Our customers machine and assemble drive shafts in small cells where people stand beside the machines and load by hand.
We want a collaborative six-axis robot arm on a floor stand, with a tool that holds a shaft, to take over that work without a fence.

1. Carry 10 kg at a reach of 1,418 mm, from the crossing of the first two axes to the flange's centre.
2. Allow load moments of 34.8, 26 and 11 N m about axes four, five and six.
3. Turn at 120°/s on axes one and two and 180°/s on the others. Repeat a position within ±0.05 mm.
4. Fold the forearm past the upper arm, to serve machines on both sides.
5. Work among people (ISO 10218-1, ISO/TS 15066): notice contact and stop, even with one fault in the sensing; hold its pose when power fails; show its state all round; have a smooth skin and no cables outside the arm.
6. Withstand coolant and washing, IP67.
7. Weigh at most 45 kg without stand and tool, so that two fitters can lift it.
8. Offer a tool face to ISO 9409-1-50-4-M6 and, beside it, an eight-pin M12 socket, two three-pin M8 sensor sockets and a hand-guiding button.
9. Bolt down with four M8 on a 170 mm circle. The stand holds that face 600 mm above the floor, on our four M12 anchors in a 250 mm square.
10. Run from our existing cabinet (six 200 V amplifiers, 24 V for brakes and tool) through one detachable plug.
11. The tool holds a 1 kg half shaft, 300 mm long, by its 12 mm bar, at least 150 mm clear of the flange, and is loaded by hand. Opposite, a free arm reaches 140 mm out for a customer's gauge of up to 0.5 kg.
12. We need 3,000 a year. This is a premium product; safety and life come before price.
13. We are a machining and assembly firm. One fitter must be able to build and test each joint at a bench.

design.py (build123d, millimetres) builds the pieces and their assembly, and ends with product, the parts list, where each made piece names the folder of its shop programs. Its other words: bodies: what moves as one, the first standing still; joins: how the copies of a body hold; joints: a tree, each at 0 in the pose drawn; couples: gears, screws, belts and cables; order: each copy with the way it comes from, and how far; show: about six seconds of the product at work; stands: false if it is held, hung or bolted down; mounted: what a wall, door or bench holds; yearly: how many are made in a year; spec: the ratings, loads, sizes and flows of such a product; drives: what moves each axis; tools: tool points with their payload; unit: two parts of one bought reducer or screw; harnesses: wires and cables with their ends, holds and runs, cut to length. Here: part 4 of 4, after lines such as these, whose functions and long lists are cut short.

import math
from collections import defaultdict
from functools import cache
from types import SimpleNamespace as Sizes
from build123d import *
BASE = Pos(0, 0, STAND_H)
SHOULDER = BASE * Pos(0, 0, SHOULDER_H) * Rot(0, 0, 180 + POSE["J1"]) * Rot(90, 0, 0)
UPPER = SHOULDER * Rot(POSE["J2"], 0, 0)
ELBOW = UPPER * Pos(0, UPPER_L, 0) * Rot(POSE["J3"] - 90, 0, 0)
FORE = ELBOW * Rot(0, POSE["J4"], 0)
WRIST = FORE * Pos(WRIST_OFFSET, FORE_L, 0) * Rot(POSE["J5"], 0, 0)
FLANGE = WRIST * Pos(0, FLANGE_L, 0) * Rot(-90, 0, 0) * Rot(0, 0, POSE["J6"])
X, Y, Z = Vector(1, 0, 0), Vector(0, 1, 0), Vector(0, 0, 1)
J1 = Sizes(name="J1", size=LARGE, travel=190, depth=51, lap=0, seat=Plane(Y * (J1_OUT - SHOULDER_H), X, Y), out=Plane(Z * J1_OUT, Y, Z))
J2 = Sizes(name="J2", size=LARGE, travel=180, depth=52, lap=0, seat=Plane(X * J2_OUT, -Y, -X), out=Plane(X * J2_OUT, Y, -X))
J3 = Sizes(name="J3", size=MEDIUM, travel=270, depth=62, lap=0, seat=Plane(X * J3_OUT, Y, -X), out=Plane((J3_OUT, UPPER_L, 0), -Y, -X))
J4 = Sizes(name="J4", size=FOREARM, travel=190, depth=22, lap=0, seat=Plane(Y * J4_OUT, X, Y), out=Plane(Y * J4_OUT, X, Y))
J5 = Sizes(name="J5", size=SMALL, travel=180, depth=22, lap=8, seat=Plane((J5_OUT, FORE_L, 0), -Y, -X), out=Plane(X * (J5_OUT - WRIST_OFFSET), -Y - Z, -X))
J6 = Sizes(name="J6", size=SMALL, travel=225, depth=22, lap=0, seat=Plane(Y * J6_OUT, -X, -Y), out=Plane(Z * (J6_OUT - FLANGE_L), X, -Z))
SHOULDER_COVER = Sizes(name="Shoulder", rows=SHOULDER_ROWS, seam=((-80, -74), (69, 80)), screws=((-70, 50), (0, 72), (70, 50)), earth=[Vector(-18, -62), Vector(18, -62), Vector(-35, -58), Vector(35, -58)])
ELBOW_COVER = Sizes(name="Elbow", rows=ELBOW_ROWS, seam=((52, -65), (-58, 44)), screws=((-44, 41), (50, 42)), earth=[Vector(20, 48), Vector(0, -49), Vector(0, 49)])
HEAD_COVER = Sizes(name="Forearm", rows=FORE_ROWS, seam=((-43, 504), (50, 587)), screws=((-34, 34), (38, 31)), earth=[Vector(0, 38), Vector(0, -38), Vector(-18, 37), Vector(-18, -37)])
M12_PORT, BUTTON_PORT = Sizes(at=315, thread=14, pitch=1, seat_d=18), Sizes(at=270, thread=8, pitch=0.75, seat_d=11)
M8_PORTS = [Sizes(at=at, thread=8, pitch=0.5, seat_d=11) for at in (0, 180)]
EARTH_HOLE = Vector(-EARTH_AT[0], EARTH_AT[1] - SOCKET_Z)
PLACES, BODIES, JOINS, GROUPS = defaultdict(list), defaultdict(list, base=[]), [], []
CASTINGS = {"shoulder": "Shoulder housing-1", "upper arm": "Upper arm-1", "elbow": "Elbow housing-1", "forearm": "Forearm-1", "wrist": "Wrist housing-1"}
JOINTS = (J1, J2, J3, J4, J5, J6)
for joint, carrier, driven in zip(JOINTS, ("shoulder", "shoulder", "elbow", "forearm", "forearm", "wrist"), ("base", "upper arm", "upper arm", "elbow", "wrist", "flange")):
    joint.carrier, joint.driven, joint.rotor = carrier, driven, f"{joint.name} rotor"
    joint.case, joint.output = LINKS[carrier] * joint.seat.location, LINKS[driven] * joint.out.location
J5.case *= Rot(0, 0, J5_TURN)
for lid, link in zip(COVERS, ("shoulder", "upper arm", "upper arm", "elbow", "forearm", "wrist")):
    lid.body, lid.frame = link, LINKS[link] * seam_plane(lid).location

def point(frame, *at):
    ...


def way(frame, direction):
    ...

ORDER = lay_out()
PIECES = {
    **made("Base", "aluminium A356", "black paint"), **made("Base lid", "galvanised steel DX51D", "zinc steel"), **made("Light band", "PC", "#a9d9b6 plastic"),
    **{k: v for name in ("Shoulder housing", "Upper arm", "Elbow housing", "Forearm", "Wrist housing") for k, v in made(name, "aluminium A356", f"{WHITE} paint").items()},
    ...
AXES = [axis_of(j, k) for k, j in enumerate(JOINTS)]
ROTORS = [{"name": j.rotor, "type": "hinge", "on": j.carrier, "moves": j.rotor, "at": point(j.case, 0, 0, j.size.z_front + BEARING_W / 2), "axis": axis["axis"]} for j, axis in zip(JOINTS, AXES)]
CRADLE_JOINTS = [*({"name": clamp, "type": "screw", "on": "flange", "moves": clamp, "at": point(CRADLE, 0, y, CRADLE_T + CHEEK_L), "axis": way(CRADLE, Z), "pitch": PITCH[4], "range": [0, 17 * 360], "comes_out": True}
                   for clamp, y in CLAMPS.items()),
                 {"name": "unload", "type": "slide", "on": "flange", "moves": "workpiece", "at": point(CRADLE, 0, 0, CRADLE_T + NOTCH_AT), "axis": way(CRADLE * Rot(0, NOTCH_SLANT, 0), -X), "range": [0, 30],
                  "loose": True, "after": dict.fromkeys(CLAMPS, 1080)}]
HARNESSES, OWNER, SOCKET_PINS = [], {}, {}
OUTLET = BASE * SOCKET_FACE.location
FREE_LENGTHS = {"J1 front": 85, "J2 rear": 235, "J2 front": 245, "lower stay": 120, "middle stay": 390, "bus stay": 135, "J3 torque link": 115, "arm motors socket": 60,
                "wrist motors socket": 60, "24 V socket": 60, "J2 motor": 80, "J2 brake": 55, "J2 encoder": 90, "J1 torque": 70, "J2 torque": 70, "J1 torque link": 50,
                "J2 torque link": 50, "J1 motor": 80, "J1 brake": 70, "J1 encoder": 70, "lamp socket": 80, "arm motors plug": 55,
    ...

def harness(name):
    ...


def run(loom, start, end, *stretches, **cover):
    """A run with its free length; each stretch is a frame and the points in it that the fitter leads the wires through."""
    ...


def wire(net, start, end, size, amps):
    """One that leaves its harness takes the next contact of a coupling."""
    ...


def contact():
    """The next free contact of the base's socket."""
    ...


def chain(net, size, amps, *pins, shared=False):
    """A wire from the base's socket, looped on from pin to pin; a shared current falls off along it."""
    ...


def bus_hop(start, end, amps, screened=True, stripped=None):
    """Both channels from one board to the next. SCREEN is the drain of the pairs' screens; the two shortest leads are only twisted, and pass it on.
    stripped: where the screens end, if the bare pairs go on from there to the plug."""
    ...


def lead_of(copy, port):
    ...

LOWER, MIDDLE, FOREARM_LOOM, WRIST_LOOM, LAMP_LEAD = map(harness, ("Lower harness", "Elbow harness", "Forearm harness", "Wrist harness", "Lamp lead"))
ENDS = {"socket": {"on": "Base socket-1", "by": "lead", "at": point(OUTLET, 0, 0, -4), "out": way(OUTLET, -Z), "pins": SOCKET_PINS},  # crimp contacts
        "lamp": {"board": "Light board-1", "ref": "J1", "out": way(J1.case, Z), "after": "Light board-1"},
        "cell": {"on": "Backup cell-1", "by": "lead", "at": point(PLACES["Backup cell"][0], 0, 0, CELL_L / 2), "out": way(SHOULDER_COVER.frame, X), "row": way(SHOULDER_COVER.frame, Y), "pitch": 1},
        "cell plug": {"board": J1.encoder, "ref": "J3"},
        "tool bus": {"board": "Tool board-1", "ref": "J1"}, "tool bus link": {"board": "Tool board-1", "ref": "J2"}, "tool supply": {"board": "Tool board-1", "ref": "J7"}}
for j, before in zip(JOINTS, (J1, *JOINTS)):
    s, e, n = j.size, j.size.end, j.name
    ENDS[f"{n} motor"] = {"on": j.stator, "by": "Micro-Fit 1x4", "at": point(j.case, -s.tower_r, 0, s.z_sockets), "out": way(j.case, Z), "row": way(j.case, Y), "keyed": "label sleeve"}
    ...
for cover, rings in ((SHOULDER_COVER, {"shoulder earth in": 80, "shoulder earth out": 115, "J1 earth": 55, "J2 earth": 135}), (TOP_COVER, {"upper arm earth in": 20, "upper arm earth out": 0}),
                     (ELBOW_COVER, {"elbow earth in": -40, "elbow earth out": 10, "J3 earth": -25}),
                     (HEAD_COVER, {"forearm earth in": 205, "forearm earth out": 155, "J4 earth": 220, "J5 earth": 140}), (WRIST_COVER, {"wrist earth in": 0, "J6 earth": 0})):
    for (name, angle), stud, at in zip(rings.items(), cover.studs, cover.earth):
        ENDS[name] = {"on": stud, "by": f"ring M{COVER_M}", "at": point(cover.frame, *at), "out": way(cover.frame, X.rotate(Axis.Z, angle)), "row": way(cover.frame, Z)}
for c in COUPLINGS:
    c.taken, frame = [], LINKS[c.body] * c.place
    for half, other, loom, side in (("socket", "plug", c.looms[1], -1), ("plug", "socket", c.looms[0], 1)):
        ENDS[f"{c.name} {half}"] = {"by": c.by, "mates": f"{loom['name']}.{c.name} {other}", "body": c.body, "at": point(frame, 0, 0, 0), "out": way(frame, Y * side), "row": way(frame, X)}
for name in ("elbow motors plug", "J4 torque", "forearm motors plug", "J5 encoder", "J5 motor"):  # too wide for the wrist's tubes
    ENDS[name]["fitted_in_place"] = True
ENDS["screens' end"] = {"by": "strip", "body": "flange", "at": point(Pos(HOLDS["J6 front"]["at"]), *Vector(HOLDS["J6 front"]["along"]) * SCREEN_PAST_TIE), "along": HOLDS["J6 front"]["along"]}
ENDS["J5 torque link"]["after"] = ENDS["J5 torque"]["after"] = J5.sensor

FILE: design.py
for name, reach in (("J1 earth", -20), ("shoulder earth in", -12), ("shoulder earth out", 4), ("J2 earth", 13)):
    run(LOWER, "J2 rear", name, (SHOULDER, (-16, -8, 12)), (SHOULDER_COVER.frame, (reach, -37, 2)))
run(LOWER, "bus stay", "upper arm earth in", (UPPER, (198, 664, 8), (216, 676, 26), (230, 688, 41)))
run(MIDDLE, "J3 front", "upper arm earth out", (UPPER, (168, 668, -6), (200, 682, -26), (228, 690, -44)))
run(MIDDLE, "J3 rear", "elbow earth in", (ELBOW, (-25, 40, -6), (-28, 37, -20)), (ELBOW_COVER.frame, (37, 33, -2)))
run(MIDDLE, "J3 rear", "J3 earth", (ELBOW, (-25, 40, -6), (-26, 37, -22)), (ELBOW_COVER.frame, (24, 37, -1)))
run(FOREARM_LOOM, "J4 front", "elbow earth out", (ELBOW, (33, 72, 5), (33, 66, 19), (15, 50, 30), (-10, 30, 38), (-19, 10, 43)))
run(FOREARM_LOOM, "head stay", "forearm earth in", (FORE, (-14, 484, -5), (-12, 508, -22)), (HEAD_COVER.frame, (-18, 29, -1)))
run(FOREARM_LOOM, "head stay", "J4 earth", (FORE, (-16, 484, -4), (-21, 506, -15)), (HEAD_COVER.frame, (-31, 24, -1)))
run(WRIST_LOOM, "J5 rear", "forearm earth out", (HEAD_COVER.frame, (-27, -22, 14), (-25, -27, 8), (-17, -29, 2)))
run(WRIST_LOOM, "J5 rear", "J5 earth", (HEAD_COVER.frame, (-28, -23, 14), (-33, -26, 8), (-30, -26, 2)))
run(WRIST_LOOM, "J6 rear", "wrist earth in", (WRIST, (3, -16, -10), (-3, -11, -29)))
run(WRIST_LOOM, "J6 rear", "J6 earth", (WRIST, (3, -16, 10), (-3, -11, 29)))
run(harness("Cell lead"), "cell", "cell plug", (SHOULDER, (-8, 2, -42), (-12, -22, -34)))
run(harness("Shoulder bus lead"), "J1 encoder link", "J2 encoder link", (SHOULDER, (8, -39, 24), (-16, -40, 14), (-20, -36, -12), (-7, -20, -27)))
run(harness("Elbow bus lead"), "J3 encoder link", "J4 torque link", (ELBOW, (-21, 24, 29), (-22, 52, 20), (-16, 68, -3)))
run(harness("Wrist bus lead"), "J5 torque link", "J6 encoder link", (WRIST, (-23, -2, 18), (-17, -9, 19)), cover="twisted")
run(harness("J6 torque lead"), "tool bus link", "J6 torque link", cover="twisted")

for j in JOINTS:
    gauge = f"AWG{dict(Large=20, Medium=22, Small=24)[j.size.motor]} PTFE flex 600 V"
    for k, (phase, colour) in enumerate(zip("UVW", ("red", "white", "black")), 1):
        chain(f"{j.name}{phase}", f"{gauge} {colour}", j.size.amps, f"{j.name} motor.{k}")
    wire("PE", f"{j.name} earth.1", f"{j.name} motor.4", f"{gauge} green-yellow", 0)
for start, link in zip((f"socket.{contact()}", *(f"{link} earth out.1" for link in CASTINGS)), CASTINGS):
    wire("PE", start, f"{link} earth in.1", "AWG18 PTFE flex 600 V green-yellow", 0)
for group, joints, amps in (("BK1", [J1], 0.5), ("BK2", [J2], 0.5), ("BK3", [J3], 0.5), ("BK4", [J4, J5, J6], 0.75)):
    for k, (net, colour) in enumerate(((group, "orange"), (f"{group}N", "brown")), 1):
        chain(net, f"AWG26 PTFE flex 600 V {colour}", amps, *(f"{j.name} brake.{k}" for j in joints), shared=True)
chain("+24V", "AWG26 PTFE flex 600 V violet", 1, "tool supply.1")
chain("0V", "AWG26 PTFE flex 600 V black", 1, "tool supply.2")
chain("LAMP", "AWG26 PTFE flex green", 0.04, "lamp.1")
chain("LAMPN", "AWG26 PTFE flex black", 0.04, "lamp.2")
wire("CELL", "cell.1", "cell plug.1", "AWG26 red", 0)
wire("GND", "cell.2", "cell plug.2", "AWG26 black", 0)
BUS_ENDS = ["socket", *(f"{j.name} {end}" for j in JOINTS[:5] for end in ("torque link", "torque", "encoder", "encoder link")[::-1 if j in (J2, J5) else 1])]
for k, (start, end) in enumerate(zip(BUS_ENDS[::2], BUS_ENDS[1::2])):  # 7.4 V reach the last encoder board, whose regulators need 5.7
    bus_hop(start, end, round(0.5 - 0.04 * k, 2))
bus_hop("J5 torque link", "J6 encoder link", 0.1, screened=False)
bus_hop("J6 encoder", "tool bus", 0.05, stripped="screens' end")
bus_hop("tool bus link", "J6 torque link", 0.03, screened=False)


def jumper(name, ref, far, contacts):
    """A short lead from a socket of the tool board to the contacts of a fitting."""
    ENDS[f"{name} plug"], ENDS[name] = {"board": "Tool board-1", "ref": ref}, far
    run(harness(name), f"{name} plug", name)
    for k, ((net, number), colour) in enumerate(zip(contacts.items(), ("brown", "blue", "black", "white", "grey", "pink")), 1):
        wire(net, f"{name} plug.{k}", f"{name}.{number}", f"AWG28 PTFE {colour}", 0.5)


jumper("Tool socket lead", "J3", lead_of("Tool socket-1", M12_PORT), {"+24VF": 1, "0V": 2, "IN3": 3, "IN4": 4, "OUT1": 5, "OUT2": 6})
jumper("Sensor lead 1", "J4", lead_of("Sensor socket-2", M8_PORTS[1]), {"+24VF": 1, "0V": 3, "IN1": 4})  # IEC 61076-2-104
jumper("Sensor lead 2", "J5", lead_of("Sensor socket-1", M8_PORTS[0]), {"+24VF": 1, "0V": 3, "IN2": 4})
jumper("Button lead", "J6", lead_of("Guide button-1", BUTTON_PORT), {"KEY": 1, "GND": 2})

HARNESSES += [
    {"name": "Robot cable", "after": "Base plug-1",
     "ends": {"plug": {"on": "Base socket-1", "drawn": "Base plug-1", "by": "mould", "at": point(OUTLET, 0, 0, 52), "out": way(OUTLET, Z)},
              "controller": {"by": "open", "at": [-40, 430, 7], "out": [0, -1, 0]}},
     "runs": [["plug", FREE_LENGTHS["Robot cable"], *(point(BASE, 0, y, z) for y, z in ((200, 34), (232, -20), (246, -133), (262, -420), (310, -570), (370, -592))), "controller"]],
     "cables": [{"kind": "robot connection cable, 40 cores, motor cores and data pairs screened, black", "d": 14, "from": "plug", "to": "controller", "amps": 4.5}]},
    {"name": "Earth lead", "after": "Earth screw M4x6-1",
     "ends": {"base": {"on": "Earth screw M4x6-1", "by": "ring M4", "at": point(OUTLET, *EARTH_HOLE), "out": [1, 0, 0], "row": way(OUTLET, Z)},
              "controller": {"by": "open", "at": [130, 430, 2], "out": [0, -1, 0]}},
     "runs": [["base", FREE_LENGTHS["Earth lead"], *(point(BASE, *at) for at in ((70, 108, 14), (96, 124, -30), (100, 135, -120), (95, 215, -480), (90, 340, -595))), "controller"]],
     "wires": [["PE", "base.1", "controller.1", "2.5 mm2 silicone white"]]}]

product = {
    "name": "Collaborative six-axis robot arm, 10 kg, 1418 mm reach, on a stand with a shaft-handling tool",
    "yearly": 3000,
    "pieces": PIECES,
    "bodies": dict(BODIES),
    "joins": JOINS,
    "joints": AXES + ROTORS + CRADLE_JOINTS,
    "couples": [{"follows": j.rotor, "drive": j.name, "ratio": j.size.ratio * (-1 if axis["on"] == j.carrier else 1), "unit": True,
                 "between": [j.cam, j.flexspline if axis["on"] == j.carrier else j.spline]} for j, axis in zip(JOINTS, AXES)],
    "drives": [{"joint": j.name, "by": [j.stator, j.magnets], "rated": min(j.size.gear_nm, round(0.8 * j.size.motor_nm * j.size.ratio)), "peak": j.size.peak,
                "speed": j.size.speed, "brake": True} for j in JOINTS],
    "tools": [{"on": "Tool flange-1", "at": point(FLANGE, 0, 0, 0), "payload_kg": 10}],
    "harnesses": HARNESSES,
    "order": ORDER,
    "show": [{"move": {"J1": -50, "J2": -50, "J3": 25, "J4": -76, "J5": -30, "J6": 40}, "seconds": 1.6},
             {"move": {"J1": -50, "J2": -72, "J3": 22, "J4": -76, "J5": 5, "J6": 82}, "seconds": 0.9},
             {"move": {"J1": 20, "J2": -35, "J3": 35, "J4": -76, "J5": -45, "J6": -30}, "seconds": 1.2},
             {"move": {"J1": 100, "J2": -68, "J3": 25, "J4": -76, "J5": -2, "J6": -150}, "seconds": 1.3},
             {"move": {"J1": 0, "J2": 0, "J3": 0, "J4": 0, "J5": 0, "J6": 0}, "seconds": 1.8}],
    "stands": False,
    "mounted": ["Floor plate-1"],  # by four M12 floor anchors, which belong to the building
    # 40 kg for the arm; the stand's and the tool's masses, about 22 and 1.7 kg, are worked out from their sizes.
    "spec": {"grams": 63500, "ip": 67, "mates": [["Tool flange-1", "PCD 50"], ["Base-1", "PCD 170"]],
             "loads": [{"on": "Tool flange-1", "newtons": 98, "way": [0, 0, -1]}, {"joint": "J4", "newton_metres": 34.8}, {"joint": "J5", "newton_metres": 26}, {"joint": "J6", "newton_metres": 11}]},
}
